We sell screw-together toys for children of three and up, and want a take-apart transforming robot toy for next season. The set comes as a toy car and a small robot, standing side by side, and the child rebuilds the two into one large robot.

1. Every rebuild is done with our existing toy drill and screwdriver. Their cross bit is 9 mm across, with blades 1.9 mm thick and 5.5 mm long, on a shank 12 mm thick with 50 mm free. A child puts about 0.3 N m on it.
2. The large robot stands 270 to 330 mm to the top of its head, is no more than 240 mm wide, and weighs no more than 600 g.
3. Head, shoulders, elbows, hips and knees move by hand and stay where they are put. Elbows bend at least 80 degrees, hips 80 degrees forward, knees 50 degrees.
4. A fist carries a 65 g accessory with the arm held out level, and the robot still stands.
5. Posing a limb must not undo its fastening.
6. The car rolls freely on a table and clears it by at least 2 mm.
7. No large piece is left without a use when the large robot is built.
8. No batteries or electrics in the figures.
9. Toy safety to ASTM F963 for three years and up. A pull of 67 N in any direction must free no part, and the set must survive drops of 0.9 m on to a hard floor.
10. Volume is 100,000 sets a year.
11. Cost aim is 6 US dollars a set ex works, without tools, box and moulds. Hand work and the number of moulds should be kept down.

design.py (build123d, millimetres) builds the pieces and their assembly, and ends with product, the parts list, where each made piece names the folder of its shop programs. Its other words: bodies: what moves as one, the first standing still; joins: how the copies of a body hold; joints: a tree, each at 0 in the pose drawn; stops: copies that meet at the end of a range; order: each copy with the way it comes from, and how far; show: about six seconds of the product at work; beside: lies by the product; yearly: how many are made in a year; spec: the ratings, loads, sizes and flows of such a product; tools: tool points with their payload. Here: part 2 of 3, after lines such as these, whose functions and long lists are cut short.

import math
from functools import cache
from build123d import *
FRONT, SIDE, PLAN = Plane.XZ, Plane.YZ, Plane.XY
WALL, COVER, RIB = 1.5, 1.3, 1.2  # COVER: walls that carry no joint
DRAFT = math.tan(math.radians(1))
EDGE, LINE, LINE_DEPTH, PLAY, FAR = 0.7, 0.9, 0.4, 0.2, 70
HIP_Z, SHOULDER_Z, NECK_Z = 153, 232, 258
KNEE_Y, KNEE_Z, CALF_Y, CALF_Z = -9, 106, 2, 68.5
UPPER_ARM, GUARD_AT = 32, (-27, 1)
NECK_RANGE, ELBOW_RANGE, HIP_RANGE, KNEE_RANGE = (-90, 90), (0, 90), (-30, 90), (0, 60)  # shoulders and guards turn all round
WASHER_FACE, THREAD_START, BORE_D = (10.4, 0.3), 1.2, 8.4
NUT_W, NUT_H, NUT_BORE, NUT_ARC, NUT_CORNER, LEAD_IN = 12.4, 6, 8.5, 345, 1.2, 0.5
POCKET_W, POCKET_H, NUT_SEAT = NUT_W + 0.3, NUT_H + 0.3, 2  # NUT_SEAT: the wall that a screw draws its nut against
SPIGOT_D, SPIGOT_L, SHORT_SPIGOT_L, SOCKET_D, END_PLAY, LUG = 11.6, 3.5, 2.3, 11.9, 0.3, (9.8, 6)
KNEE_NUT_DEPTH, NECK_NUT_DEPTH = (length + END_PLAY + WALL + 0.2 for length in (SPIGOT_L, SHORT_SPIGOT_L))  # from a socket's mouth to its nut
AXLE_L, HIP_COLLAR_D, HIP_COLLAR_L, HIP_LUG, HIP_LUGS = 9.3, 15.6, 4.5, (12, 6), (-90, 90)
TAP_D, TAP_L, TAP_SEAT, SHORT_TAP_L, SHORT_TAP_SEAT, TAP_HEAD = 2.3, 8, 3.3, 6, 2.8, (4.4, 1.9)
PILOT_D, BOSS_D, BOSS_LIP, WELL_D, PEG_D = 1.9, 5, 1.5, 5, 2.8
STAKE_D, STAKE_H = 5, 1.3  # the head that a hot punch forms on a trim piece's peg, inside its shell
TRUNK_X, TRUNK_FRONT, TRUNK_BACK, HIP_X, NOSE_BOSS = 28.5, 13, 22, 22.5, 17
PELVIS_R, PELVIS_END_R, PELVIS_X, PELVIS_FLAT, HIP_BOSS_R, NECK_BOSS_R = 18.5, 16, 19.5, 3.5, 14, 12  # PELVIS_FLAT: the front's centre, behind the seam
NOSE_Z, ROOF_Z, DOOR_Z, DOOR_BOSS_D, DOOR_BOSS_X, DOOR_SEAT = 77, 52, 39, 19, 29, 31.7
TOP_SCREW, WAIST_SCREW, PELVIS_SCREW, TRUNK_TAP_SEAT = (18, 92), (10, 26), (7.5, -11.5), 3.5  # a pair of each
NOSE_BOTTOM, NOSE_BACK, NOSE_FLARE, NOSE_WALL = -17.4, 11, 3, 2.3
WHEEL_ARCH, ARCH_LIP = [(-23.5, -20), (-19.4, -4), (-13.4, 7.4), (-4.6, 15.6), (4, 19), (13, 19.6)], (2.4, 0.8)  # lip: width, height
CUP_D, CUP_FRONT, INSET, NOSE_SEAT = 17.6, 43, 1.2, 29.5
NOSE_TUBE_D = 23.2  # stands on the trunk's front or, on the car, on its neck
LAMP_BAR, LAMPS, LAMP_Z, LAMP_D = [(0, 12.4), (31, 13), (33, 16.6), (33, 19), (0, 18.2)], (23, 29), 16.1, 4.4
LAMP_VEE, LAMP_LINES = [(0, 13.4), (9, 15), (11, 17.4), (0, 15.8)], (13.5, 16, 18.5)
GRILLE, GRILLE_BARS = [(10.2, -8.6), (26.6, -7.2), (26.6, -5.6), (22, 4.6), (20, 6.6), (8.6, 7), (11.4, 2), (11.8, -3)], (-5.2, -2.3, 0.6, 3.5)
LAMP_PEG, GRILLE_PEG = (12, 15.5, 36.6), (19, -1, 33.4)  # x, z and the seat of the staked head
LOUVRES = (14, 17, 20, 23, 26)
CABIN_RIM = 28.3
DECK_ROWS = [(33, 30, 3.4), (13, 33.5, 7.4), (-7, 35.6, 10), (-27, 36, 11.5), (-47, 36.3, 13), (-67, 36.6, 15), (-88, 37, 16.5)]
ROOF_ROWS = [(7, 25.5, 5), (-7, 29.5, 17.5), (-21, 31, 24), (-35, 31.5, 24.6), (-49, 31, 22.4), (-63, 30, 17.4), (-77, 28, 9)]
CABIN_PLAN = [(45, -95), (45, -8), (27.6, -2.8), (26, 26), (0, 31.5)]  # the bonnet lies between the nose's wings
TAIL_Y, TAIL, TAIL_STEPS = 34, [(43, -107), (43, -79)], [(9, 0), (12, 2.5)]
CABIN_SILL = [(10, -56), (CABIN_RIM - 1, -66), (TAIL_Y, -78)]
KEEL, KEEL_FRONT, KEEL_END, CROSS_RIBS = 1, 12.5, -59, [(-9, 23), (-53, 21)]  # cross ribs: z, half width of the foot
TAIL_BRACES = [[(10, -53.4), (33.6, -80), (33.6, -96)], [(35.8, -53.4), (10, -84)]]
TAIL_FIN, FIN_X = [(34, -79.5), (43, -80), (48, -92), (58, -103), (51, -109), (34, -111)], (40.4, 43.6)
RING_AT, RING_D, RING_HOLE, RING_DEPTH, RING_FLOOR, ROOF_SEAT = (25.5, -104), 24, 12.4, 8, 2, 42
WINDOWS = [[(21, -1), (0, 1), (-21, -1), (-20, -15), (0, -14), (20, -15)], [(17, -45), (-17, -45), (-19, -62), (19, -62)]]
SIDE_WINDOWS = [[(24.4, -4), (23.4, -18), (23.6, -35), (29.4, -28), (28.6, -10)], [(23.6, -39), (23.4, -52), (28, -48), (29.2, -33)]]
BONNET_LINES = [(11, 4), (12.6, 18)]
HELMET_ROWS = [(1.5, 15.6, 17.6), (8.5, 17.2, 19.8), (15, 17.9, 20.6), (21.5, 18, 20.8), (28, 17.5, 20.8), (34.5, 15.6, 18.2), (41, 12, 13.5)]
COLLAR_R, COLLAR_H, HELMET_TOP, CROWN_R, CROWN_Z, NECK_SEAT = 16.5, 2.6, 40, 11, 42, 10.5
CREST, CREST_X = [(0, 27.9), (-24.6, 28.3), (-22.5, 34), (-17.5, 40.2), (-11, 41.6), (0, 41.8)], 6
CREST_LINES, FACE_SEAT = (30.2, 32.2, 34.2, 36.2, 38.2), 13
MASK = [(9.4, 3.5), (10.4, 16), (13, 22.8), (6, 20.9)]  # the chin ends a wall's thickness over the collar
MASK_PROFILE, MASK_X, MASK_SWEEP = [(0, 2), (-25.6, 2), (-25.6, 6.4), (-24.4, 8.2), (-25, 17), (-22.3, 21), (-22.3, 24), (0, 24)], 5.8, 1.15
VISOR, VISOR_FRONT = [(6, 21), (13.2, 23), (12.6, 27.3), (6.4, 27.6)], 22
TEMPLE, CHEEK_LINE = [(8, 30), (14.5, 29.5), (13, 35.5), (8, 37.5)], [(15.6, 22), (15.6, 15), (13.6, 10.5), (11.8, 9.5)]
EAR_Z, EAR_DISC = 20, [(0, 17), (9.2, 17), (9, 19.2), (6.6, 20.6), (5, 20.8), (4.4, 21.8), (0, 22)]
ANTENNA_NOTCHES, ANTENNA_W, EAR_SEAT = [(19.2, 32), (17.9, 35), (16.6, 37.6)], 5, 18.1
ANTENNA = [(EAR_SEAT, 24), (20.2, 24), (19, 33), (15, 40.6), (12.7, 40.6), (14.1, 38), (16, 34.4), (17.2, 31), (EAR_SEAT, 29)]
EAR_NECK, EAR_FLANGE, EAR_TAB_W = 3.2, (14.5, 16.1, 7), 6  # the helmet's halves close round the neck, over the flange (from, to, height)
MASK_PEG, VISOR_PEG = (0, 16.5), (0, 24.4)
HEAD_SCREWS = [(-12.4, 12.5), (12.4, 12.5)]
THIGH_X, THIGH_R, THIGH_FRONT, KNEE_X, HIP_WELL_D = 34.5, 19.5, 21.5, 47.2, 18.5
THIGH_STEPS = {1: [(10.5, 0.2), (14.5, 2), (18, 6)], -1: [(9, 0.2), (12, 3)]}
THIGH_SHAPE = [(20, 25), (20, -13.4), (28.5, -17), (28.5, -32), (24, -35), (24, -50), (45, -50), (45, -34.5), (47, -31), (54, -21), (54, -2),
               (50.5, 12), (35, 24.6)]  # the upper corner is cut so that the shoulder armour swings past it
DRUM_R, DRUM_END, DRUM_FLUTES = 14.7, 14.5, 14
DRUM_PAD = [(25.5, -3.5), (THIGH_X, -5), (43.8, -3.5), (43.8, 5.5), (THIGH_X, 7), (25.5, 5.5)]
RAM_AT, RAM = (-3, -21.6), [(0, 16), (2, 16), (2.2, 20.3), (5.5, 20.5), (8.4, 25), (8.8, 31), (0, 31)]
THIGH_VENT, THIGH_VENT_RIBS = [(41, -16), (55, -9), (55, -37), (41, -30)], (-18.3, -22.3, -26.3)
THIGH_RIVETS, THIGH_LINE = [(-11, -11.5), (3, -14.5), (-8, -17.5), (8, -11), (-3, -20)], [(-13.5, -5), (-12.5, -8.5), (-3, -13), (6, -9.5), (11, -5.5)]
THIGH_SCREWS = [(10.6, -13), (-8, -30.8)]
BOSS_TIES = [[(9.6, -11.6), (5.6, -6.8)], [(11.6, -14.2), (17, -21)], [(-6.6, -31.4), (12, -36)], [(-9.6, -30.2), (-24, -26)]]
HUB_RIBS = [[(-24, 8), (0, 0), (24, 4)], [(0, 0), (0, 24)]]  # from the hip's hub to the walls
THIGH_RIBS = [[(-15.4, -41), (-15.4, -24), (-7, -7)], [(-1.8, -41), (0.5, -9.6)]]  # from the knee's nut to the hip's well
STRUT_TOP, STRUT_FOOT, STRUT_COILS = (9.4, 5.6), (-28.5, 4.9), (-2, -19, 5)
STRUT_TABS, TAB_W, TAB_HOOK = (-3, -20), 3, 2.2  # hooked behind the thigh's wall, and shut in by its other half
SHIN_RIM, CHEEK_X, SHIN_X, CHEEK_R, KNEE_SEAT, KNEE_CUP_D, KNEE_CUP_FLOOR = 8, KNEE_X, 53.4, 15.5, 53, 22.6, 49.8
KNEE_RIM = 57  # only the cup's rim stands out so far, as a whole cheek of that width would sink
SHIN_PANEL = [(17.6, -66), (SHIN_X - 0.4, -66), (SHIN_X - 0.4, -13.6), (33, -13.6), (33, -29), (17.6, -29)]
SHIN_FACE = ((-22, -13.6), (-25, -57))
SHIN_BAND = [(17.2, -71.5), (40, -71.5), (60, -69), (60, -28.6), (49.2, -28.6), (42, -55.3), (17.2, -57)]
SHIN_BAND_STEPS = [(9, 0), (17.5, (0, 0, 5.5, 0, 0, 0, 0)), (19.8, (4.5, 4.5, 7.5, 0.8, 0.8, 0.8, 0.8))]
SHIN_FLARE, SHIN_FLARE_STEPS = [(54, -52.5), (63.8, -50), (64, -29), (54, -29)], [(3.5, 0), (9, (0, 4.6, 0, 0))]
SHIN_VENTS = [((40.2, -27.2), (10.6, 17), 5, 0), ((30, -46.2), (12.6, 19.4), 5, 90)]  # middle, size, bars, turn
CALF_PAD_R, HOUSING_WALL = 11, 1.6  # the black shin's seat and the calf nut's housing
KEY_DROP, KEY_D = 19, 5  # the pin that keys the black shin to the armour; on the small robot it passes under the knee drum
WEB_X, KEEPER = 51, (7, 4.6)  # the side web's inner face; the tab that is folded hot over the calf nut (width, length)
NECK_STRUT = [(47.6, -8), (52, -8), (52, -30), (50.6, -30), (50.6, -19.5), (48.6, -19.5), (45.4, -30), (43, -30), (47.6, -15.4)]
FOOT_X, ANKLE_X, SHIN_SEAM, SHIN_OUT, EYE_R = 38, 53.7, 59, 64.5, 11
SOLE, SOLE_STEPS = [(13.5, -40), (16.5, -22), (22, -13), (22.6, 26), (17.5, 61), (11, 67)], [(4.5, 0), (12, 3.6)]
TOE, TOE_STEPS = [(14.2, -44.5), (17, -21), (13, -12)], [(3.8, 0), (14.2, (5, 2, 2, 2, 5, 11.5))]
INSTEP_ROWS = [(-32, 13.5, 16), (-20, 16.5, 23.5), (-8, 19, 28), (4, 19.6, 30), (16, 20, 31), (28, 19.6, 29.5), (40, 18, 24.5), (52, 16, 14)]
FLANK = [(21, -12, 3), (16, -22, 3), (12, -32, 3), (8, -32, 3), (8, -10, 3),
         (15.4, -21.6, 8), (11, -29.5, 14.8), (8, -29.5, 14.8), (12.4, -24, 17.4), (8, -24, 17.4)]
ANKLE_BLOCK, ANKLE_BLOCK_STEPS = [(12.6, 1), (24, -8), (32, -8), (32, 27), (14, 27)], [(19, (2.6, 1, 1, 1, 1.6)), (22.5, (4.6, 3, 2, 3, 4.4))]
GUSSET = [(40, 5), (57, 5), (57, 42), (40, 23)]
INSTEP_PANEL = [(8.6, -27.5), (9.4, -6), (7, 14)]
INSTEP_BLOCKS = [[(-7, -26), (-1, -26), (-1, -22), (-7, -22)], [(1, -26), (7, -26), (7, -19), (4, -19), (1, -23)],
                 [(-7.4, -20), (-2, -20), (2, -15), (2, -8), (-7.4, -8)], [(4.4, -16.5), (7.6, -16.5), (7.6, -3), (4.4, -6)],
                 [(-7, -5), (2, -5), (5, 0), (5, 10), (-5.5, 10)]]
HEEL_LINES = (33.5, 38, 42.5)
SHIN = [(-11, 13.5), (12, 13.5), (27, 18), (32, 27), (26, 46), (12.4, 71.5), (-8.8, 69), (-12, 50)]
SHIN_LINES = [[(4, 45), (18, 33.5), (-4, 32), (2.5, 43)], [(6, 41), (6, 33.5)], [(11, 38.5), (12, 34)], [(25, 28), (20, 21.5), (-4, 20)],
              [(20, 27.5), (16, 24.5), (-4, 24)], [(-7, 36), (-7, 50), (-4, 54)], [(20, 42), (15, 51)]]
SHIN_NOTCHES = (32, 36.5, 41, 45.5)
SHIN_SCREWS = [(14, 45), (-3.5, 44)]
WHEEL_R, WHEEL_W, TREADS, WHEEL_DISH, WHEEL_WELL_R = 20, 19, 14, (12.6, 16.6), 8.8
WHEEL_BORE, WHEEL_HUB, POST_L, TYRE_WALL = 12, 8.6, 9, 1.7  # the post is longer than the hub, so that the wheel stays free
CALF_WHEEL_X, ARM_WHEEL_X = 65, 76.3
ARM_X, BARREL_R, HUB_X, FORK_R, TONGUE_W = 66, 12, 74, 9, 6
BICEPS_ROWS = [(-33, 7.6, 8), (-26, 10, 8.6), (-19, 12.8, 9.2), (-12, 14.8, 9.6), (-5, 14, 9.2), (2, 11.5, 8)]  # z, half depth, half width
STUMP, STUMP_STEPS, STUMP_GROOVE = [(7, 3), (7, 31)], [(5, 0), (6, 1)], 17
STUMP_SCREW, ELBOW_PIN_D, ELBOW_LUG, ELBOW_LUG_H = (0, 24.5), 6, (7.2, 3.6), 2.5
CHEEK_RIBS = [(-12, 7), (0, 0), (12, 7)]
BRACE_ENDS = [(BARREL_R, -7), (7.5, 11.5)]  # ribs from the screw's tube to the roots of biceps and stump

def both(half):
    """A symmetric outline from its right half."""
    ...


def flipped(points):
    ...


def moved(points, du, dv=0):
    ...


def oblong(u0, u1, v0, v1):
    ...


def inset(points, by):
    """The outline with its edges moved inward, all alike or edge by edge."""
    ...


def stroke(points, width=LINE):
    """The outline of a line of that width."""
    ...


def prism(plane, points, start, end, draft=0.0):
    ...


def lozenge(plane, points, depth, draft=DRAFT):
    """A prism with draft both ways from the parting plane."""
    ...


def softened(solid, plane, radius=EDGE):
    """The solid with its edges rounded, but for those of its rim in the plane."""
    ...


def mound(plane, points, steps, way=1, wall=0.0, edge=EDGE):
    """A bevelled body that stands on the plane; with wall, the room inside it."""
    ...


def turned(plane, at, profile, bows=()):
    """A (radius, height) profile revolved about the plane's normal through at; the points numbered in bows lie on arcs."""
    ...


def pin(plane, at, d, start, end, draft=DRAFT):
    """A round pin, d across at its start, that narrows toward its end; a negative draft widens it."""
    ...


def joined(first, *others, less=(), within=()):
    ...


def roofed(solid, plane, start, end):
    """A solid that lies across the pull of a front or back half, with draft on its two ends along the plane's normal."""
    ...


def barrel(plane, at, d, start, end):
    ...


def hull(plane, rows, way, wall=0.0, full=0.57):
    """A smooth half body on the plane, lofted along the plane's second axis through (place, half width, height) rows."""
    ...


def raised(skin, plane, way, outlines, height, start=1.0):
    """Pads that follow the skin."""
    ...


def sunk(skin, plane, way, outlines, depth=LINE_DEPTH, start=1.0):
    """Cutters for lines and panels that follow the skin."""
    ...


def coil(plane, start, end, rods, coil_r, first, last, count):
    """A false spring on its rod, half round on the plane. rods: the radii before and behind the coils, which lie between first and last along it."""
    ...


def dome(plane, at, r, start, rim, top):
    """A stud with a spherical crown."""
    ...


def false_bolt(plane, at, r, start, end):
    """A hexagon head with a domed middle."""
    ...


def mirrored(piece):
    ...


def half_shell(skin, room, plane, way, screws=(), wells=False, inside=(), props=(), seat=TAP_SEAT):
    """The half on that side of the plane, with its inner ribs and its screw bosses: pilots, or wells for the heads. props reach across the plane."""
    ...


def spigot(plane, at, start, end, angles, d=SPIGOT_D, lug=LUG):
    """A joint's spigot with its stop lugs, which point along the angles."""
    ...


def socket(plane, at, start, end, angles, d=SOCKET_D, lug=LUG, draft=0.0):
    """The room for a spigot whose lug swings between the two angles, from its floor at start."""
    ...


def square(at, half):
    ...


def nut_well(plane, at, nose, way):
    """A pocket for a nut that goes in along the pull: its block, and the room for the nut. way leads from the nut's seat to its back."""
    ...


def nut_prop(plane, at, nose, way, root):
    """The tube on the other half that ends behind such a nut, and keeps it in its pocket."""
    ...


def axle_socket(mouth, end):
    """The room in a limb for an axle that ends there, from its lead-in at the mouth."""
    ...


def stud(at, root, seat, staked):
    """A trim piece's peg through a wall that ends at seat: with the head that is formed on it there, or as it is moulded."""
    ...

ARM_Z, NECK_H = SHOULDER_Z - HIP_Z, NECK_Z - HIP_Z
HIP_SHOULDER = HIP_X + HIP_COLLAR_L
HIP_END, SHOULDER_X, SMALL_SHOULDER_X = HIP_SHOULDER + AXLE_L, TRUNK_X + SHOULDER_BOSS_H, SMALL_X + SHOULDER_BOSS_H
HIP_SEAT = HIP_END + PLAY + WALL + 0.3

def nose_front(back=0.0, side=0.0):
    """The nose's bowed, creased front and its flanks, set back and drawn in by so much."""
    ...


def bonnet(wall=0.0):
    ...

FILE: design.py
NOSE_AT = (0, NOSE_Z - ARM_Z)
NOSE_PEGS = [((s * x, z), seat) for s in (1, -1) for x, z, seat in (LAMP_PEG, GRILLE_PEG)]


def wheel_arch(more=0.0):
    points = stroke(WHEEL_ARCH, 2 * more)[len(WHEEL_ARCH):][::-1]
    with BuildPart() as arch:
        with BuildSketch(SIDE):
            with BuildLine():
                Spline(*points)
                Polyline(points[-1], (points[-1][0], points[0][1]), points[0])
            make_face()
        extrude(amount=50, both=True)
    return arch.part


def make_chest():
    """The car's nose: bonnet, wings and wheel arches, with a cup for its screw and pockets for lamps and grilles."""
    outline = prism(SIDE, [(-60, NOSE_BOTTOM - 0.4), (NOSE_BACK, NOSE_BOTTOM + 1), (NOSE_BACK, 40), (-60, 40)], -50, 50)
    cup_d, seat = CUP_D + 2 * RIB, NECK_Z - SHOULDER_Z
    neck_pad = joined(pin(PLAN, (0, 0), 2 * COLLAR_R, 22, 28, 0), prism(PLAN, both([(COLLAR_R, -0.5), (COLLAR_R + 0.4, 20)]), 22, 28),
                      within=[prism(SIDE, [(-20, 20), (NOSE_BACK, 20), (NOSE_BACK, seat - 0.15), (-20, seat - 0.7)], -20, 20)])
    with BuildPart() as chest:
        add(nose_front())
        add(joined(nose_front(WALL, -ARCH_LIP[1]), within=[wheel_arch(ARCH_LIP[0]), prism(PLAN, oblong(-50, 50, -30, 15), -15, 30)]))
        add(bonnet(), mode=Mode.INTERSECT)
        add(outline, mode=Mode.INTERSECT)
        add(sunk(nose_front(), FRONT, 1, [both(LAMP_BAR), GRILLE, flipped(GRILLE)], INSET, 20), mode=Mode.SUBTRACT)
        add([prism(FRONT, oblong(s * x - 0.95, s * x + 0.95, 20, 24.2), 5, 31 - 0.15 * x, DRAFT) for s in (1, -1) for x in LOUVRES])
        add(neck_pad)
        add(joined(nose_front(NOSE_WALL, WALL).moved(Pos(0, 0, -0.3)), within=[bonnet(WALL)]), mode=Mode.SUBTRACT)
        add(wheel_arch(), mode=Mode.SUBTRACT)
        add(joined([pin(FRONT, NOSE_AT, NOSE_TUBE_D, NOSE_BOSS, 45, -DRAFT), *(pin(FRONT, at, STAKE_D + 1, seat, 45, -DRAFT) for at, seat in NOSE_PEGS)],
                   within=[nose_front(INSET + 0.4)]))
        add(joined(pin(FRONT, NOSE_AT, cup_d, 36, 50), within=[prism(SIDE, [(0, -15), (3 - CUP_FRONT, -15), (-CUP_FRONT - 1, 11), (0, 11)], -20, 20)]))
        add(pin(FRONT, NOSE_AT, NOSE_TUBE_D - 2 * COVER, NOSE_BOSS, NOSE_SEAT - 2), mode=Mode.SUBTRACT)
        tip, floor, key = NOSE_BOSS - SHORT_SPIGOT_L, NOSE_SEAT - 1.5, LUG[1] / 2 - 0.1  # the key lies against both stops of a neck socket
        r = SPIGOT_D / 2
        add(turned(FRONT, NOSE_AT, [(0, tip), (r - LEAD_IN, tip), (r, tip + LEAD_IN), (r, NOSE_BOSS), (r + 0.15, floor), (0, floor)]))
        add(joined(prism(FRONT, moved(oblong(-12, 12, key - WALL, key), *NOSE_AT), tip, floor, -0.01),
                   within=[turned(FRONT, NOSE_AT, [(0, tip), (LUG[0], tip), (LUG[0], NOSE_BOSS + 0.3), (11, NOSE_BOSS + 1.5), (11, floor), (0, floor)])]))
        add(pin(FRONT, NOSE_AT, CUP_D - 0.6, NOSE_SEAT, FAR, -DRAFT), mode=Mode.SUBTRACT)
        add(pin(FRONT, NOSE_AT, BORE_D, NOSE_SEAT + 1, 0, -0.01), mode=Mode.SUBTRACT)
        add([pin(FRONT, at, PEG_D + PLAY, 25, FAR, 0) for at, _ in NOSE_PEGS], mode=Mode.SUBTRACT)
        slot = NECK_BOSS_R + 0.2  # slides round the trunk's neck, which keeps the nose level
        add(joined(pin(PLAN, (0, 0), 2 * slot, 15, 35, 0), prism(PLAN, [(slot, 0), (slot + 1, 20), (-slot - 1, 20), (-slot, 0)], 15, 35)), mode=Mode.SUBTRACT)
    return chest.part


def nose_inset(outline, proud):
    return joined(nose_front(-proud), within=[prism(FRONT, inset(outline, PLAY), 20, FAR)], less=[nose_front(INSET)])


def nose_peg(side, peg, staked):
    x, z, seat = peg
    return joined(stud((side * x, z), FAR, seat, staked), within=[nose_front(INSET / 2)])


def make_lamp_bar(staked=True):
    face = nose_front(-0.3)
    with BuildPart() as bar:
        add(nose_inset(both(LAMP_BAR), 0.3))
        add(raised(face, FRONT, 1, [both(LAMP_VEE)], 0.6, 20).cut(nose_front(INSET / 2)))
        add(sunk(face, FRONT, 1, [stroke([(s * x, 13.7), (s * (x + 1.2), 17.8)], 0.7) for s in (1, -1) for x in LAMP_LINES], 0.3, 20), mode=Mode.SUBTRACT)
        rings = [turned(FRONT, (s * x, LAMP_Z), [(1.2, 20), (LAMP_D / 2, 20), (LAMP_D / 2, FAR), (1.2, FAR)]) for s in (1, -1) for x in LAMPS]
        add(joined(rings, less=[nose_front(0.15)]), mode=Mode.SUBTRACT)
        add([nose_peg(s, LAMP_PEG, staked) for s in (1, -1)])
    return bar.part


@cache
def make_left_grille(staked=True):
    bars = [prism(FRONT, oblong(0, 30, z - 0.55, z + 0.55), 20, FAR) for z in GRILLE_BARS]
    with BuildPart() as grille:
        add(nose_inset(GRILLE, 0.5))
        add(joined(bars, less=[nose_front()]), mode=Mode.SUBTRACT)
        add(nose_peg(1, GRILLE_PEG, staked))
    return grille.part


def make_right_grille(staked=True):
    return mirrored(make_left_grille(staked))


ROOF_AT = (0, ROOF_Z - ARM_Z)


def make_cabin():
    """The car's bonnet, roof and tail, worn on the back, with the two rings that show between the legs."""
    rim, tail, back = FRONT.offset(-CABIN_RIM), FRONT.offset(-TAIL_Y), FRONT.offset(-TRUNK_BACK)
    deck, roof = (lambda wall, rows=rows: hull(rim, rows, -1, wall, 0.78) for rows in (DECK_ROWS, ROOF_ROWS))
    plan = lambda wall: prism(rim, inset(both(CABIN_PLAN), wall), 1, -30, 0.03)
    sill = prism(SIDE, [*CABIN_SILL, (TAIL_Y, -120), (10, -120)], -50, 50)
    rings, (keel_x, peg_z) = [(s * RING_AT[0], RING_AT[1]) for s in (1, -1)], (WAIST_SCREW[0], WAIST_SCREW[1] - ARM_Z)
    outlines = [stroke([(s * keel_x, KEEL_FRONT), (s * keel_x, TAIL[0][1] - 1)], KEEL) for s in (1, -1)] + [stroke([(-45, z), (45, z)], KEEL) for z, _ in CROSS_RIBS]
    outlines += [stroke([(s * x, z) for x, z in brace], KEEL) for s in (1, -1) for brace in TAIL_BRACES]
    ribs = joined(*(prism(back, outline, 0, -35, -0.009) for outline in outlines))
    feet = [prism(SIDE, [(TRUNK_BACK, KEEL_FRONT + 1), (CABIN_RIM, KEEL_FRONT + 1), (CABIN_RIM, CABIN_SILL[1][1] - 2), (TRUNK_BACK, KEEL_END)],
                  -keel_x - 1, keel_x + 1),
            *(prism(PLAN, both([(half, TRUNK_BACK), (half + 9, CABIN_RIM)]), z - 1, z + 1) for z, half in CROSS_RIBS)]
    with BuildPart() as cabin:
        add(roof(0))
        add(raised(roof(0), rim, -1, [side for window in SIDE_WINDOWS for side in (window, flipped(window))], 0.8))
        add(sunk(roof(0), rim, -1, WINDOWS, 0.2), mode=Mode.SUBTRACT)
        add(deck(0))
        add(raised(deck(0), rim, -1, [stroke(BONNET_LINES), stroke(flipped(BONNET_LINES))], LINE_DEPTH))
        add(plan(0), mode=Mode.INTERSECT)
        add(mound(tail, both(TAIL), TAIL_STEPS, -1))
        add([pin(tail, at, RING_D + 0.2, 0, -TAIL_STEPS[-1][0] - 0.3) for at in rings])
        for s in (1, -1):
            add(joined(prism(SIDE, TAIL_FIN, s * 36, s * 48), within=[prism(tail, oblong(s * FIN_X[0], s * FIN_X[1], -120, -70), 0, -30, DRAFT)]))
        room = joined(deck(COVER + 0.05), roof(COVER + 0.05), within=[plan(COVER)])
        tail_room = mound(tail, inset(both(TAIL), (1.4, 0, 1.4, 0)), TAIL_STEPS, -1, COVER)
        cup = pin(back, ROOF_AT, CUP_D + 2 * RIB, TRUNK_BACK + WALL - ROOF_SEAT, -40, -DRAFT)
        post = pin(back, ROOF_AT, BORE_D + 2 * RIB + 1, -PLAY, -25, -0.01)
        add(joined(room, tail_room, less=[ribs, cup, post, *(pin(tail, at, RING_D - 0.4, 1, -20, -DRAFT) for at in rings)]), mode=Mode.SUBTRACT)
        add(sill, mode=Mode.SUBTRACT)
        add(joined(ribs, within=[joined(*feet)]))
        add(joined(post, within=[prism(back, square(ROOF_AT, 10), 0, TRUNK_BACK - CABIN_RIM)]))
        r, seat = RING_D / 2 - WALL, TRUNK_BACK - ROOF_SEAT
        add([turned(tail, at, [(0, 1), (r, 1), (r - 0.2, -RING_DEPTH), (RING_HOLE / 2, -RING_DEPTH), (RING_HOLE / 2, -RING_DEPTH - RING_FLOOR),
                               (r - 0.4, -RING_DEPTH - RING_FLOOR), (r, -20), (0, -20)]) for at in rings], mode=Mode.SUBTRACT)
        add(turned(back, ROOF_AT, [(0, 1), (BORE_D / 2 + 0.25, 1), (BORE_D / 2, seat), (CUP_D / 2 - 0.3, seat), (CUP_D / 2 + 0.2, -50), (0, -50)]),
            mode=Mode.SUBTRACT)
        for s in (1, -1):  # pegs in the trunk's screw wells keep the cabin straight
            add(joined(pin(back, (s * keel_x, peg_z), WELL_D + PLAY, 3, -40, -0.01),
                       within=[[roof(0.9), prism(back, square((0, peg_z), 20), 4, TRUNK_BACK - CABIN_RIM)]]))
            add(pin(back, (s * keel_x, peg_z), PEG_D + PLAY, 3, -22, 0.01), mode=Mode.SUBTRACT)
    return cabin.part


# ---------------------------------------------------------------- head
@cache
def helmet(way, wall=0.0):
    return roofed(hull(FRONT, HELMET_ROWS, way, wall), PLAN, COLLAR_H - 0.5 + wall, HELMET_TOP - wall)


FACE = both([*MASK[:2], (12.6, 21.7), (15, 22.2), (15, 27.2), VISOR[3]])


def head_half(way):
    """The helmet, front (1) or back (-1). The neck screw comes in through the crown and bears on a shelf that two ribs carry down to the collar."""
    crest = lambda wall: joined(prism(SIDE, inset([(way * y, z) for y, z in [(2, 27.9), *CREST[1:-1], (2, 41.85)]], wall), -9, 9),
                                within=[prism(FRONT, oblong(wall - CREST_X, CREST_X - wall, 20, 50), 0, way * 30, 0.04)])
    with BuildPart() as skin:
        add(helmet(way))
        add(raised(helmet(way), FRONT, way, [TEMPLE, flipped(TEMPLE)], 0.6))
        if way > 0:
            add(sunk(helmet(1), FRONT, 1, [stroke(CHEEK_LINE), stroke(flipped(CHEEK_LINE))], 0.6), mode=Mode.SUBTRACT)
        add(joined(crest(0), less=[sunk(crest(0), FRONT, way, [oblong(-3.6, 3.6, z - LINE / 2, z + LINE / 2) for z in CREST_LINES])]))
        add(barrel(PLAN, (0, 0), 2 * COLLAR_R, 0, COLLAR_H))
        add(barrel(PLAN, (0, 0), 2 * CROWN_R, HELMET_TOP - 3, CROWN_Z))
        add(roofed(spigot(PLAN, (0, 0), 1, -SHORT_SPIGOT_L - 1, [-90]), PLAN, -SHORT_SPIGOT_L, 2))
        add(barrel(SIDE, (0, EAR_Z), 2 * EAR_DISC[1][0] - 1, -EAR_SEAT, EAR_SEAT))
        if way > 0:
            add(prism(FRONT, inset(FACE, -PLAY), FACE_SEAT, 40, -DRAFT), mode=Mode.SUBTRACT)
    room = joined(helmet(way, WALL), barrel(PLAN, (0, 0), 2 * (COLLAR_R - WALL - 1.4), WALL, COLLAR_H + 3), crest(WALL))
    shelf = oblong(-20, 20, NECK_SEAT - WALL, NECK_SEAT - 0.01 * BORE_D / 2)
    inside = [lozenge(FRONT, points, 25, -0.01) for points in (shelf, *(oblong(s * 3.8, s * 5.4, 0, NECK_SEAT - 1) for s in (1, -1)))]
    if way > 0:
        inside.append(prism(FRONT, inset(FACE, -WALL), FACE_SEAT - WALL, 40, -2 * DRAFT))
        inside += [prism(FRONT, oblong(x * 1.12, x * 1.6, NECK_SEAT - 1, z + 1), -1, 25, -DRAFT) for x, z in HEAD_SCREWS]
    with BuildPart() as half:
        add(half_shell(skin.part, room, FRONT, way, HEAD_SCREWS, way < 0, inside))
        add(pin(PLAN, (0, 0), BORE_D, -5, NECK_SEAT + 1, 0), mode=Mode.SUBTRACT)
        add(barrel(PLAN, (0, 0), CUP_D, HELMET_TOP - 6, CROWN_Z + 2), mode=Mode.SUBTRACT)
        add([lozenge(FRONT, oblong(s * 15, s * 20, EAR_Z - (EAR_NECK + PLAY) / 2, EAR_Z + (EAR_NECK + PLAY) / 2), (EAR_TAB_W + PLAY) / 2) for s in (1, -1)],
            mode=Mode.SUBTRACT)
        if way > 0:
            add([pin(FRONT, at, PEG_D + PLAY, FACE_SEAT - 3, FACE_SEAT + 1, 0) for at in (MASK_PEG, VISOR_PEG)], mode=Mode.SUBTRACT)
    return half.part


def make_head_front():
    return head_half(1)


def make_head_back():
    return head_half(-1)


def face_piece(outline, profile, front, wall):
    """A hollow inset for the face, flat in the middle and swept back at the sides."""
    sweep_back = [(MASK_X, -front - 0.8), (MASK_X + 12, 12 * MASK_SWEEP - front - 0.8), (MASK_X + 12, 2)]
    body = lambda w: joined(prism(FRONT, inset(outline, w), FACE_SEAT - w, 30, DRAFT), within=[prism(SIDE, moved(profile, w), -20, 20),
            prism(PLAN, moved(both(sweep_back), 0, 1.5 * w), 0, 40)])
    return body(0), body(wall)


def make_face_mask(staked=True):
    skin, room = face_piece(both(MASK), MASK_PROFILE, 25, WALL)
    with BuildPart() as slots:
        with BuildSketch(FRONT.offset(22)):
            with Locations((-1.9, 12.4), (1.9, 12.4)):
                SlotOverall(8, 2, rotation=90)
        extrude(amount=5)
        add(skin.moved(Pos(0, 0.5, 0)), mode=Mode.SUBTRACT)
    with BuildPart() as mask:
        add(skin)
        add(room, mode=Mode.SUBTRACT)
        add([pin(FRONT, MASK_PEG, PEG_D + 0.4, FACE_SEAT, 24, -DRAFT), stud(MASK_PEG, FACE_SEAT + 1, FACE_SEAT - WALL, staked)])
        add(slots.part, mode=Mode.SUBTRACT)
    return mask.part


def make_visor(staked=True):
    skin, room = face_piece(both(VISOR), [(0, 18), (-VISOR_FRONT - 0.5, 18), (0.8 - VISOR_FRONT, 30), (0, 30)], VISOR_FRONT + 1.5, RIB)
    with BuildPart() as visor:
        add(skin)
        add(joined(room, less=[prism(FRONT, oblong(-PEG_D / 2 - 0.1, PEG_D / 2 + 0.1, 15, 30), FACE_SEAT, 30, -DRAFT)]), mode=Mode.SUBTRACT)
        add(stud(VISOR_PEG, FACE_SEAT + 1, FACE_SEAT - WALL, staked))
    return visor.part


def make_ear():
    """A disc with an antenna; its flange is shut into the helmet's seam."""
    inner, outer, high = EAR_FLANGE
    with BuildPart() as ear:
        add(roofed(turned(SIDE, (0, EAR_Z), EAR_DISC), SIDE, EAR_SEAT, FAR))
        add(joined(lozenge(FRONT, ANTENNA, 5), within=[prism(SIDE, both([(ANTENNA_W * 0.7, 22), (ANTENNA_W * 0.4, 40.4)]), 10, 24)]))
        add([pin(FRONT, at, LINE, -5, 5, 0) for at in ANTENNA_NOTCHES], mode=Mode.SUBTRACT)
        add(lozenge(FRONT, oblong(outer - 1, EAR_SEAT + 1, EAR_Z - EAR_NECK / 2, EAR_Z + EAR_NECK / 2), EAR_TAB_W / 2))
        add(lozenge(FRONT, oblong(inner, outer, EAR_Z - high / 2, EAR_Z + high / 2), EAR_TAB_W / 2))
    return ear.part


# ---------------------------------------------------------------- legs
KNEE = (KNEE_Y, KNEE_Z - HIP_Z)
THIGH_SEAM = SIDE.offset(THIGH_X)


@cache
def thigh_body(way, wall=0.0):
    with BuildSketch(THIGH_SEAM) as outline:
        with BuildLine():
            front, r = wall - THIGH_FRONT, THIGH_R - wall
            top = CenterArc((0, 0), r, -15, 105)
            Line(top @ 1, (THIGH_R - THIGH_FRONT, r))
            CenterArc((THIGH_R - THIGH_FRONT, 0), r, 90, 90)
            heel = top @ 0 + (top % 0) * -36
            Polyline((front, 0), (front, wall - 37.5), (KNEE_Y, KNEE[1] + wall), heel, top @ 0)
        make_face()
    steps = THIGH_STEPS[way]
    if wall:
        steps = [(h - wall / 2, by) for h, by in steps[:-1]] + [(steps[-1][0] - wall, steps[-1][1] - wall / 2)]
    with BuildPart() as body:
        face = outline.sketch.face()
        for (h0, by0), (h1, by1) in zip([(0, 0), *steps], steps):
            face = face if face.normal_at().X * way > 0 else -face
            extrude(face, amount=h1 - h0, taper=math.degrees(math.atan2(by1 - by0, h1 - h0)))
            face = body.faces().sort_by(Axis.X)[-1 if way > 0 else 0]
        add(prism(FRONT, inset(THIGH_SHAPE, wall), -30, 30), mode=Mode.INTERSECT)
    return body.part


def drum(wall=0.0):
    r, end = DRUM_R - wall, DRUM_END + wall
    dish = [(0, end + 1), (7.8, end + 1)] + ([] if wall else [(8.8, end)])
    face = KNEE_X - 1.4 * wall
    return turned(SIDE, KNEE, [*dish, (r - 3.8, end + wall / 2), (r - 0.25, end + 5 - wall / 4), (r, THIGH_X), (r - 0.2, face - 0.8), (r - 1, face), (0, face)])

def thigh_half(way):
    """The outer (1) or inner (-1) half. The inner has the hub for the hip's axle, with two sectors for its lugs; the knee's nut lies in the drum of the outer."""
    with BuildPart() as skin:
        add(thigh_body(way))
        if way > 0:
            add(joined(prism(FRONT, THIGH_VENT, 15, 30), less=[thigh_body(1).moved(Pos(0, 0.55, 0))]), mode=Mode.SUBTRACT)
            add(raised(thigh_body(1), FRONT, 1, [[(40.5, z - 1.1), (48.5, z - 0.8), (48.5, z + 0.8), (40.5, z + 1.1)] for z in THIGH_VENT_RIBS], -0.1, 15))
            add([dome(SIDE, at, 1, 51.2, 52.55, 53) for at in THIGH_RIVETS])
            add(prism(THIGH_SEAM, stroke(THIGH_LINE), THIGH_STEPS[1][-1][0] - LINE_DEPTH, 25), mode=Mode.SUBTRACT)
        else:
            add(turned(SIDE, RAM_AT, RAM))
            add(joined(turned(SIDE, RAM_AT, [(r + 0.9 * (r > 0), x - 0.6) for r, x in RAM]),
                       within=[prism(SIDE, moved(oblong(-12, 0, -1.8, 1.8), *RAM_AT), 30, 20.6, DRAFT)]))
        add(drum())
        add(joined(drum().moved(Pos(0, -0.7, 0)), within=[prism(FRONT, moved(DRUM_PAD, 0, KNEE[1]), 15, 30)]))
        if way < 0:
            flute = prism(FRONT, [(DRUM_END - 1, DRUM_R - 5), (DRUM_END + 6, DRUM_R + 0.1), (DRUM_END - 1, DRUM_R + 0.1)], -LINE / 2, LINE / 2)
            add([Pos(0, *KNEE) * Rot(360 * (k + 0.5) / DRUM_FLUTES, 0, 0) * flute for k in range(DRUM_FLUTES)], mode=Mode.SUBTRACT)
    nut = (SIDE, KNEE, KNEE_X - KNEE_NUT_DEPTH, -1)
    block, pocket = nut_well(*nut)
    sector = lambda wall: socket(SIDE, KNEE, KNEE_X - SPIGOT_L - END_PLAY - wall, KNEE_X + 1, [a - 90 for a in KNEE_RANGE], SOCKET_D,
                                 (LUG[0] + wall, LUG[1] + 2 * wall), 0.01)
    if way > 0:
        room, inside = joined(thigh_body(1, WALL), drum(WALL)), [block, sector(RIB), pin(SIDE, (0, 0), HIP_WELL_D + 2 * RIB, THIGH_X - 1, 60, -DRAFT)]
    else:
        room = joined(thigh_body(-1, WALL), drum(WALL), pin(SIDE, RAM_AT, 12.5, 32, 23, 0.25))
        inside = [pin(SIDE, (0, 0), 2 * (HIP_LUG[0] + 0.4 + WALL), HIP_SHOULDER + END_PLAY + WALL, 20, -DRAFT)]
    ribs = [stroke(tie, RIB) for tie in BOSS_TIES + HUB_RIBS * (way < 0)] + [stroke(rib, WALL) for rib in THIGH_RIBS if way > 0]
    props = [nut_prop(*nut, DRUM_END), pin(SIDE, (0, 0), SOCKET_D + 2 * WALL + 0.3, HIP_SEAT, 20, -DRAFT)] * (way < 0)
    inside += [prism(THIGH_SEAM, rib, -way, way * 22, -0.01) for rib in ribs]
    with BuildPart() as half:
        add(half_shell(skin.part, room, THIGH_SEAM, way, THIGH_SCREWS, way < 0, inside, props))
        if way > 0:
            add(pin(SIDE, (0, 0), HIP_WELL_D - 0.6, THIGH_X - 1, 60, -DRAFT), mode=Mode.SUBTRACT)
            add(pocket, mode=Mode.SUBTRACT)
            add(sector(0), mode=Mode.SUBTRACT)
            add(pin(SIDE, KNEE, BORE_D, KNEE_X - KNEE_NUT_DEPTH - 1, KNEE_X, 0), mode=Mode.SUBTRACT)
        else:
            for lug in HIP_LUGS:
                add(socket(SIDE, (0, 0), HIP_SHOULDER + END_PLAY, HIP_X - 0.01, [lug + a for a in HIP_RANGE], HIP_COLLAR_D + 0.4, HIP_LUG, 0.01), mode=Mode.SUBTRACT)
            add([axle_socket(HIP_SHOULDER + END_PLAY, HIP_END), pin(SIDE, (0, 0), BORE_D, HIP_SEAT + 1, HIP_X, 0)], mode=Mode.SUBTRACT)
        add([lozenge(THIGH_SEAM, oblong(-30, 2 - THIGH_FRONT, z - (TAB_W + PLAY) / 2, z + (TAB_W + PLAY) / 2), (TAB_W + PLAY) / 2) for z in STRUT_TABS],
            mode=Mode.SUBTRACT)
    return half.part


@cache
def make_left_thigh_outer():
    return thigh_half(1)


@cache
def make_left_thigh_inner():
    return thigh_half(-1)


def make_right_thigh_outer():
    return mirrored(make_left_thigh_outer())


def make_right_thigh_inner():
    return mirrored(make_left_thigh_inner())


def strut_core():
    """What lies between the strut's back and its hooks."""
    return prism(SIDE, oblong(-THIGH_FRONT, WALL + END_PLAY - THIGH_FRONT, STRUT_TABS[1] - TAB_W, STRUT_TABS[0] + TAB_W - 0.5), TAB_W / 2, 2 * FAR)


def make_strut():
    with BuildPart() as strut:
        add(strut_blank())
        add(strut_core(), mode=Mode.SUBTRACT)
    return strut.part


@cache
def strut_blank():
    """The false spring strut that covers the seam of a thigh, before the side core."""
    back = FRONT.offset(THIGH_FRONT)
    (top, top_r), (foot, foot_r), (first, last, count) = STRUT_TOP, STRUT_FOOT, STRUT_COILS
    with BuildPart() as strut:
        add(coil(back, (0, top - 2), (0, foot + 2), (3.4, 2.6), 4.8, top - 2 - first, top - 2 - last, count))
        add(false_bolt(back, (0, top), top_r, -7, 3.8))
        add(false_bolt(back, (0, foot), foot_r, 0, 3.6))
        add(pin(SIDE, (THIGH_R - THIGH_FRONT, 0), 2 * THIGH_R, -10, 10, 0), mode=Mode.SUBTRACT)
        add(pin(back, (0, top), 5.6, -8, 1.6), mode=Mode.SUBTRACT)
        add([prism(back, oblong(-TAB_W / 2, TAB_W / 2 + TAB_HOOK, z - TAB_W / 2, z + TAB_W / 2), 0, -2 * WALL - END_PLAY, DRAFT) for z in STRUT_TABS])
    return strut.part


CALF = (CALF_Y - KNEE_Y, CALF_Z - KNEE_Z)
CALF_KEY, CALF_NUT_X = (CALF[0], CALF[1] - KEY_DROP), WEB_X + 0.1
HOUSING_END = FRONT.offset(-CALF[0] - POCKET_W / 2)


def knee_core():
    return turned(SIDE, (0, 0), [(0, 40), (BORE_D / 2, 40), (BORE_D / 2 + 0.13, KNEE_SEAT), (SPIGOT_D / 2, KNEE_SEAT), (SPIGOT_D / 2 + 0.1, KNEE_CUP_FLOOR),
                                 (KNEE_CUP_D / 2 - 0.2, KNEE_CUP_FLOOR), (KNEE_CUP_D / 2, KNEE_RIM + 1), (KNEE_CUP_D / 2, 120), (0, 120)])


def calf_cores():
    """The sockets for the black shin's spigot, lug and pin, and the way for the calf screw."""
    keyway = prism(SIDE, moved(oblong(-LUG[1] / 2 - PLAY, LUG[1] / 2 + PLAY, -LUG[0] - PLAY, 0), *CALF), ANKLE_X + 1, CALF_NUT_X - 0.4)
    return [pin(SIDE, CALF, SOCKET_D, ANKLE_X + 1, CALF_NUT_X - 0.4, 0), keyway, pin(SIDE, CALF, BORE_D + PLAY, ANKLE_X, CALF_NUT_X - POCKET_H - 4, 0),
            pin(SIDE, CALF_KEY, KEY_D + PLAY, ANKLE_X, WEB_X - 1, 0)]


def keeper(staked):
    """The tab on the end of the calf nut's housing: folded over the nut, or as it is moulded."""
    (wide, long), x = KEEPER, CALF_NUT_X - POCKET_H - HOUSING_WALL + 0.2
    reach, high = (long, WALL) if staked else (WALL, long)
    return prism(HOUSING_END, oblong(x, x + reach, CALF[1] - wide / 2, CALF[1] + wide / 2), 0, -high, DRAFT)


@cache
def shin_armour_blank():
    """The shin armour, before the side cores."""
    rim = FRONT.offset(SHIN_RIM)
    (y0, z0), (y1, z1) = SHIN_FACE
    slope = lambda wall: prism(SIDE, moved([(y0 + (y0 - y1) / 2, z0 + (z0 - z1) / 2), (y1 + (y1 - y0) / 2, z1 + (z1 - z0) / 2), (0, z1 + (z1 - z0) / 2),
                                            (0, z0 + (z0 - z1) / 2)], wall), 0, FAR)
    panel = lambda wall: joined(prism(rim, inset(SHIN_PANEL, wall), 0, 20, DRAFT), within=[slope(wall)])
    with BuildPart() as vents:
        for at, (w, h), bars, turn in SHIN_VENTS:
            with BuildSketch(FRONT.offset(20)):
                with Locations(Pos(*at) * Rot(0, 0, turn)):
                    RectangleRounded(w, h, 2.4)
                    with GridLocations(0, (h - LINE) / bars, 1, bars):
                        RectangleRounded(w - 2 * LINE, (h - LINE) / bars - LINE, 0.9, mode=Mode.SUBTRACT)
            extrude(amount=10)
        add(slope(0.5), mode=Mode.SUBTRACT)
    with BuildPart() as cheek:
        with BuildSketch(SIDE.offset(CHEEK_X - 1)):
            Circle(CHEEK_R)
            Polygon((y0 - 0.4, -16.7), (0, -CHEEK_R), (0, 0), (-CHEEK_R * math.cos(0.3), CHEEK_R * math.sin(0.3)), align=None)
        extrude(amount=9)
        add(lozenge(rim, oblong(40, 60, z0 - WALL + 0.1, 20), 30), mode=Mode.INTERSECT)
        add(prism(rim, oblong(40, CHEEK_X + 0.2, -20, z0), 0, -30, -DRAFT), mode=Mode.SUBTRACT)
    y, z = CALF
    with BuildPart() as pad:
        with BuildSketch(SIDE.offset(WEB_X - 1)):
            with Locations(CALF):
                Circle(CALF_PAD_R)
            Polygon((-30, z - CALF_PAD_R - 0.6), (y, z - CALF_PAD_R), (y, z + CALF_PAD_R), (-30, z + CALF_PAD_R + 0.6), align=None)
        extrude(amount=ANKLE_X - WEB_X + 2)
        add(prism(PLAN, [(CALF_NUT_X + 0.2, 25), (ANKLE_X, 25), (ANKLE_X, -4), (ANKLE_X + 0.4, -35), (CALF_NUT_X - 0.4, -35)], -FAR, 0), mode=Mode.INTERSECT)
    edge = prism(SIDE, [(-30, -9.6), (0, -10), (12.4, -8.4), (y + 8, z + 6), (y + 7.4, z - KEY_DROP), (y + 3, z - KEY_DROP - 5), (-30, z - KEY_DROP - 6)], 40, 60)
    side = joined(prism(FRONT, oblong(WEB_X + 0.3, SHIN_X - 0.6, -FAR, 0), -25, 35, -0.008), prism(FRONT, NECK_STRUT, -20, 35, -0.008), within=[edge])
    pocket = oblong(CALF_NUT_X - POCKET_H, CALF_NUT_X + 0.1, z - POCKET_W / 2 - 0.1, z + POCKET_W / 2 + 0.1)
    housing = prism(HOUSING_END, inset(pocket, -HOUSING_WALL), 0, 45, -0.009)
    floor = prism(HOUSING_END, oblong(40, 55, z - RIB / 2, z + RIB / 2), POCKET_W, 50, -0.009)
    slot = joined(prism(HOUSING_END, pocket, -0.01, 46, 0.01), less=[floor])
    with BuildPart() as armour:
        add(softened(panel(0), rim))
        add(vents.part, mode=Mode.SUBTRACT)
        add(mound(rim, SHIN_BAND, SHIN_BAND_STEPS))
        add(mound(rim, SHIN_FLARE, SHIN_FLARE_STEPS))
        add(roofed(cheek.part, SIDE, CHEEK_X, SHIN_X))
        add(roofed(turned(SIDE, (0, 0), [(0, SHIN_X - 1), (CHEEK_R - 0.8, SHIN_X - 1), (CHEEK_R - 1.6, KNEE_RIM + 1), (0, KNEE_RIM + 1)]), SIDE,
                   SHIN_X - 2, KNEE_RIM))
        web = joined(side, pad.part, housing, less=[slot])
        add(joined(panel(WALL), mound(rim, SHIN_BAND, SHIN_BAND_STEPS, 1, COVER), mound(rim, SHIN_FLARE, SHIN_FLARE_STEPS, 1, COVER), less=[web]),
            mode=Mode.SUBTRACT)
        add(web.split(rim, Keep.BOTTOM))
        add(roofed(spigot(SIDE, (0, 0), CHEEK_X + 1, CHEEK_X - SPIGOT_L - 1, [-90]), SIDE, CHEEK_X - SPIGOT_L, CHEEK_X + 2))
    return armour.part


@cache
def make_left_shin_armour(staked=True):
    with BuildPart() as armour:
        add([shin_armour_blank(), keeper(staked)])
        add([knee_core(), *calf_cores()], mode=Mode.SUBTRACT)
    return armour.part


def make_right_shin_armour(staked=True):
    return mirrored(make_left_shin_armour(staked))


EYE, SHIN_PARTING = (CALF_Y, CALF_Z), SIDE.offset(SHIN_SEAM)
ANKLE = [(SHIN[-1][0] - 0.7, 3), (SHIN[3][0] + 0.5, 3), *SHIN[3:]]


def shin_hollow():
    """The room in the foot's upright, which the shin shell closes."""
    bosses = [pin(SIDE, at, WELL_D + 2 * RIB, SHIN_SEAM + 1, ANKLE_X, 0) for at in SHIN_SCREWS] + [pin(SIDE, EYE, BORE_D + 2 * WALL, SHIN_SEAM + 1, ANKLE_X, 0)]
    floor = ANKLE_X + WALL + 0.6
    return joined(prism(SIDE, inset(SHIN, WALL), SHIN_SEAM + 0.01, floor, DRAFT), pin(SIDE, EYE, 2 * (EYE_R - WALL), SHIN_SEAM + 0.01, floor), less=bosses)


def shin_pins():
    shank, lip = TAP_D / 2 + 0.15, BOSS_D / 2 + PLAY / 2
    screws = [turned(SHIN_PARTING, at, [(0, 1), (lip, 1), (lip, -BOSS_LIP), (shank, -BOSS_LIP), (shank, -SHORT_TAP_SEAT), (0, -SHORT_TAP_SEAT)])
              for at in SHIN_SCREWS]
    return [*screws, pin(SIDE, EYE, BORE_D, SHIN_SEAM + 1, ANKLE_X, 0)]


def shin_wells():
    return [pin(SHIN_PARTING, at, WELL_D, -SHORT_TAP_SEAT, -6, 0) for at in SHIN_SCREWS]


@cache
def foot_blank():
    """The foot and its upright, before the side cores."""
    floor = Plane((FOOT_X, 0, 0))
    ends = lambda wall: prism(floor, oblong(-30, 30, INSTEP_ROWS[0][0] + 0.3 + wall, INSTEP_ROWS[-1][0] - 0.3 - wall), 0, 40, 0.15)
    instep = lambda wall: joined(hull(floor, INSTEP_ROWS, 1, wall, 0.72), within=[ends(wall)])
    gusset = lambda wall: joined(prism(FRONT, inset(GUSSET, wall), -40, 20), within=[prism(SIDE, inset(ANKLE, wall + 0.3), 30, FAR)])
    with BuildPart() as foot:
        add(instep(0))
        add(joined(sunk(instep(0), floor, 1, [both(INSTEP_PANEL)], 0.6, 12), less=[[prism(floor, block, 10, FAR) for block in INSTEP_BLOCKS]]),
            mode=Mode.SUBTRACT)
        sole = mound(floor, both(SOLE), SOLE_STEPS)
        add(joined(sole, less=[sunk(sole, floor, 1, [oblong(19, 21.6 - 0.14 * (y - 26), y, y + 2) for y in HEEL_LINES], 1)]))
        add(mound(floor, both(TOE), TOE_STEPS))
        for s in (1, -1):
            ConvexPolyhedron([(FOOT_X + s * x, y, z) for x, y, z in FLANK])
        add(mound(PLAN, ANKLE_BLOCK, ANKLE_BLOCK_STEPS))
        add(gusset(0))
        add(joined(prism(SIDE, ANKLE, ANKLE_X, SHIN_SEAM), pin(SIDE, EYE, 2 * EYE_R, ANKLE_X, SHIN_SEAM, 0)))
        room = joined(instep(WALL + 0.3), mound(floor, both(SOLE), SOLE_STEPS, 1, WALL), mound(floor, both(TOE), TOE_STEPS, 1, COVER),
                      mound(PLAN, ANKLE_BLOCK, ANKLE_BLOCK_STEPS, 1, COVER), gusset(WALL))
        ribs = [prism(PLAN, oblong(0, FAR, y, y + COVER), 9, 35, -0.01) for y in (-12, 20)]
        add(joined(room, less=[prism(PLAN, oblong(ANKLE_X + 0.4, FAR, -15, 35), SOLE_STEPS[-1][0] - 2.6, 45, -DRAFT), *ribs]), mode=Mode.SUBTRACT)
    return foot.part


@cache
def make_left_foot():
    with BuildPart() as foot:
        add(foot_blank())
        add(joined(spigot(SIDE, EYE, ANKLE_X + 0.5, ANKLE_X - SHORT_SPIGOT_L, [-90]), less=[pin(SIDE, EYE, BORE_D, 40, FAR, 0)]))  # for armour or thigh
        r = KEY_D / 2
        add(turned(SIDE, (CALF_Y, CALF_Z - KEY_DROP), [(0, ANKLE_X + 0.5), (r, ANKLE_X + 0.5), (r, WEB_X + LEAD_IN), (r - LEAD_IN, WEB_X), (0, WEB_X)]))
        for cutter in (shin_hollow(), *shin_pins(), *shin_wells()):
            add(cutter, mode=Mode.SUBTRACT)
    return foot.part


def make_right_foot():
    return mirrored(make_left_foot())


def wheel_post(at, wheel_x, root):
    """The hollow post that a wheel runs on, with the shoulder behind it."""
    r, end = SPIGOT_D / 2, wheel_x + POST_L
    return turned(SIDE, at, [(0, root), (r + 2.2, root), (r + 2, wheel_x - END_PLAY), (r, wheel_x - END_PLAY), (r - 0.1, end - 0.4), (r - 0.45, end), (0, end)])


@cache
def make_left_shin_shell():
    """The cover of the foot's upright, with the calf wheel's post."""
    deep = SHIN_OUT - SHIN_SEAM - 0.3
    steps = [(deep - 2, 0), (deep, 1.6)]
    eye = lambda wall: turned(SHIN_PARTING, EYE, [(0, 0), (EYE_R - wall, 0), (EYE_R - wall - 0.05, deep - 2), (EYE_R - wall - 1.2, deep - wall),
                                                  (0, deep - wall)])
    with BuildPart() as skin:
        add(mound(SHIN_PARTING, SHIN, steps))
        for line in SHIN_LINES:
            add(prism(SHIN_PARTING, stroke(line, 1.2), deep - 0.5, 10), mode=Mode.SUBTRACT)
        add([prism(SHIN_PARTING, oblong(-15, SHIN[-1][0] + 0.7, z, z + LINE), 0.6, 10, -DRAFT) for z in SHIN_NOTCHES],
            mode=Mode.SUBTRACT)
        add(eye(0))
        add(wheel_post(EYE, CALF_WHEEL_X, SHIN_SEAM + 3))
    room = joined(mound(SHIN_PARTING, SHIN, steps, 1, WALL), eye(WALL))
    with BuildPart() as shell:
        add(half_shell(skin.part, room, SHIN_PARTING, 1, SHIN_SCREWS, False, [pin(SIDE, EYE, BORE_D + 2 * WALL, SHIN_SEAM - 1, FAR, -DRAFT)]))
        add(pin(SIDE, EYE, BORE_D, CALF_WHEEL_X + POST_L, SHIN_SEAM - 1, -DRAFT), mode=Mode.SUBTRACT)
    return shell.part


def make_right_shin_shell():
    return mirrored(make_left_shin_shell())


# ---------------------------------------------------------------- wheels
def tyre(less=0.0):
    r, w = WHEEL_R - less, WHEEL_W - less
    return turned(PLAN, (0, 0), [(0, 0), (r, 0), (r - 0.4, 8), (r - 1.7, w - 2.4), (r - 2.4, w - 0.9), (r - 4, w), (0, w)], [2, 4])


def make_wheel():
    """A hollow tyre with cross grooves; the screw's head in its well keeps it on the post."""
    (dish_r, dish_z), hub = WHEEL_DISH, WHEEL_BORE / 2
    groove = prism(PLAN, oblong(dish_r + 1.2, 25, -0.5, 0.5), -1, 25, -0.012)
    with BuildPart() as wheel:
        add(tyre())
        add(joined([Rot(0, 0, 360 * (k + 0.5) / TREADS) * groove for k in range(TREADS)], less=[tyre(0.6).moved(Pos(0, 0, -0.01))]), mode=Mode.SUBTRACT)
        add(turned(PLAN, (0, 0), [(0, -1), (hub + 0.1, -1), (hub, WHEEL_HUB), (WHEEL_WELL_R - 0.2, WHEEL_HUB), (WHEEL_WELL_R, dish_z + 0.8),
                                  (WHEEL_WELL_R + 1.2, dish_z + 0.8), (WHEEL_WELL_R + 1.6, dish_z),
                                  (dish_r - 0.6, dish_z), (dish_r + 0.4, WHEEL_W + 1), (0, WHEEL_W + 1)]), mode=Mode.SUBTRACT)
        inner, well = WHEEL_R - TYRE_WALL, WHEEL_WELL_R + RIB
        add(turned(PLAN, (0, 0), [(hub + RIB, -1), (inner + 0.6, -1), (inner + 0.6, COVER), (inner, COVER), (inner - 0.4, 9), (inner - 1.5, WHEEL_W - 3.2),
                                  (inner - 2.8, WHEEL_W - TYRE_WALL), (dish_r + 1.6, WHEEL_W - TYRE_WALL),
                                  (dish_r + 0.8, dish_z - WALL), (well + 0.2, dish_z - WALL), (well, WHEEL_HUB - WALL), (hub + RIB + 0.15, WHEEL_HUB - WALL)]),
            mode=Mode.SUBTRACT)
    return wheel.part


def make_wheel_back():
    inner, outer = WHEEL_BORE / 2 + RIB + PLAY, WHEEL_R - TYRE_WALL + 0.6 - PLAY / 2
    with BuildPart() as disc:
        with BuildSketch():
            Circle(outer)
            Circle(inner, mode=Mode.SUBTRACT)
        extrude(amount=COVER)
        with BuildSketch():
            Circle(WHEEL_DISH[0])
            Circle(WHEEL_DISH[0] - 1.2, mode=Mode.SUBTRACT)
        extrude(amount=0.3, mode=Mode.SUBTRACT)
    return disc.part


# ---------------------------------------------------------------- arms
ARM_SEAM, ELBOW = SIDE.offset(ARM_X), (0, -UPPER_ARM)


def upper_arm_half(way):
    """The outer (1) or inner (-1) half of a cross: barrel to the trunk, wheel post, stump for the armour, and the elbow's fork."""
    def hub(wall):
        r = BARREL_R - wall
        end = HUB_X - wall if way > 0 else SHOULDER_X + wall
        r_end = r - abs(end - ARM_X) * DRAFT
        edge = 1 if way > 0 or wall else 0.3
        return turned(SIDE, (0, 0), [(0, ARM_X), (r, ARM_X), (r_end, end - way * edge), (r_end - edge, end), (0, end)])

    def fork(wall):
        r, deep = FORK_R - wall, 13.5 - wall
        return turned(ARM_SEAM, ELBOW, [(0, 0), (r, 0), (r - 0.1, way * 6.5), (r - 1.4, way * (deep - 2.6)), (r - 4.6, way * deep), (0, way * deep)], [3])

    def biceps(wall):
        return joined(hull(ARM_SEAM, BICEPS_ROWS, way, wall, 0.86),
                      within=[prism(ARM_SEAM, inset(both([(22, -32), (22, -12), (11, -4.6), (9, 1)]), wall), 0, way * 12, 0.1)])

    face = Plane((ARM_X + way * BICEPS_ROWS[1][2], 0, 0), x_dir=(0, 1, 0), z_dir=(way, 0, 0))
    with BuildPart() as skin:
        add(biceps(0))
        add(coil(face.offset(-1.8 if way > 0 else -0.4), (0, -way * 11), (0, -way * 28), (2.4, 2.4), 3.3, 2.5, 12.5, 4))  # the outer lies low, behind the wheel
        add(mound(ARM_SEAM, both(STUMP), STUMP_STEPS, way, edge=0))
        add(hub(0))
        add(fork(0))
        if way > 0:
            add(wheel_post((0, 0), ARM_WHEEL_X, HUB_X - 1))
    room = joined(biceps(WALL), mound(ARM_SEAM, both(STUMP), STUMP_STEPS, way, WALL), hub(WALL), fork(WALL))
    inside = [pin(ARM_SEAM, (0, 0), BORE_D + 2 * RIB + 1, -way, way * 40, -0.01), pin(ARM_SEAM, ELBOW, WELL_D + 2 * RIB, 0, way * 20, -DRAFT)]
    inside += [pin(SIDE, (0, 0), SOCKET_D + 2 * WALL, SHOULDER_X + AXLE_L + PLAY + WALL, SHOULDER_X, -DRAFT)] * (way < 0)
    spine = ELBOW_LUG[1] / 2 if way > 0 else WALL / 2  # a cross of ribs in each cheek
    inside += [prism(ARM_SEAM, moved(points, *ELBOW), 0, way * 20, -0.01) for points in (oblong(-spine, spine, -FORK_R, ELBOW_LUG[0]), stroke(CHEEK_RIBS, RIB))]
    braces = [stroke([(-y, z), (0, 0), (y, z)], RIB) for y, z in BRACE_ENDS]
    behind_grooves = [oblong(s * 4.8, s * 8, STUMP_GROOVE - 2.2, STUMP_GROOVE + 2.2) for s in (1, -1)]
    inside += [prism(ARM_SEAM, points, -way, way * 40, -0.01) for points in braces + behind_grooves]
    gap = TONGUE_W / 2
    with BuildPart() as half:
        add(half_shell(skin.part, room, ARM_SEAM, way, [STUMP_SCREW], way < 0, inside, seat=SHORT_TAP_SEAT))
        end = ARM_WHEEL_X + POST_L if way > 0 else SHOULDER_X + AXLE_L
        add(pin(SIDE, (0, 0), BORE_D, end, ARM_X, -0.01), mode=Mode.SUBTRACT)
        add(prism(ARM_SEAM, moved(both([(20, -15), (20, FORK_R + 0.4), (0, FORK_R + 0.5)]), *ELBOW), -way, way * gap, DRAFT), mode=Mode.SUBTRACT)
        add([prism(ARM_SEAM, oblong(s * 6.2, s * 9, STUMP_GROOVE - 1, STUMP_GROOVE + 1), -way, way * 8, -DRAFT) for s in (1, -1)], mode=Mode.SUBTRACT)
        if way > 0:  # the pin is shorter than the tongue, so that the elbow's screw squeezes it
            add(pin(ARM_SEAM, ELBOW, ELBOW_PIN_D, gap, 0.2 - gap, 0.01))
            add(spigot(ARM_SEAM, ELBOW, gap, gap - ELBOW_LUG_H, (90, 270), ELBOW_PIN_D - 0.2, ELBOW_LUG))
            add(pin(ARM_SEAM, ELBOW, PILOT_D, -gap, 11.5, 0.01), mode=Mode.SUBTRACT)
        else:
            add(axle_socket(SHOULDER_X, end), mode=Mode.SUBTRACT)
            add(pin(ARM_SEAM, ELBOW, TAP_D + 0.3, 0, -20, 0), mode=Mode.SUBTRACT)
            add(pin(ARM_SEAM, ELBOW, WELL_D, -gap - WALL, -20, -DRAFT), mode=Mode.SUBTRACT)
    return half.part


def make_upper_arm_outer():
    return upper_arm_half(1)


def make_upper_arm_inner():
    return upper_arm_half(-1)
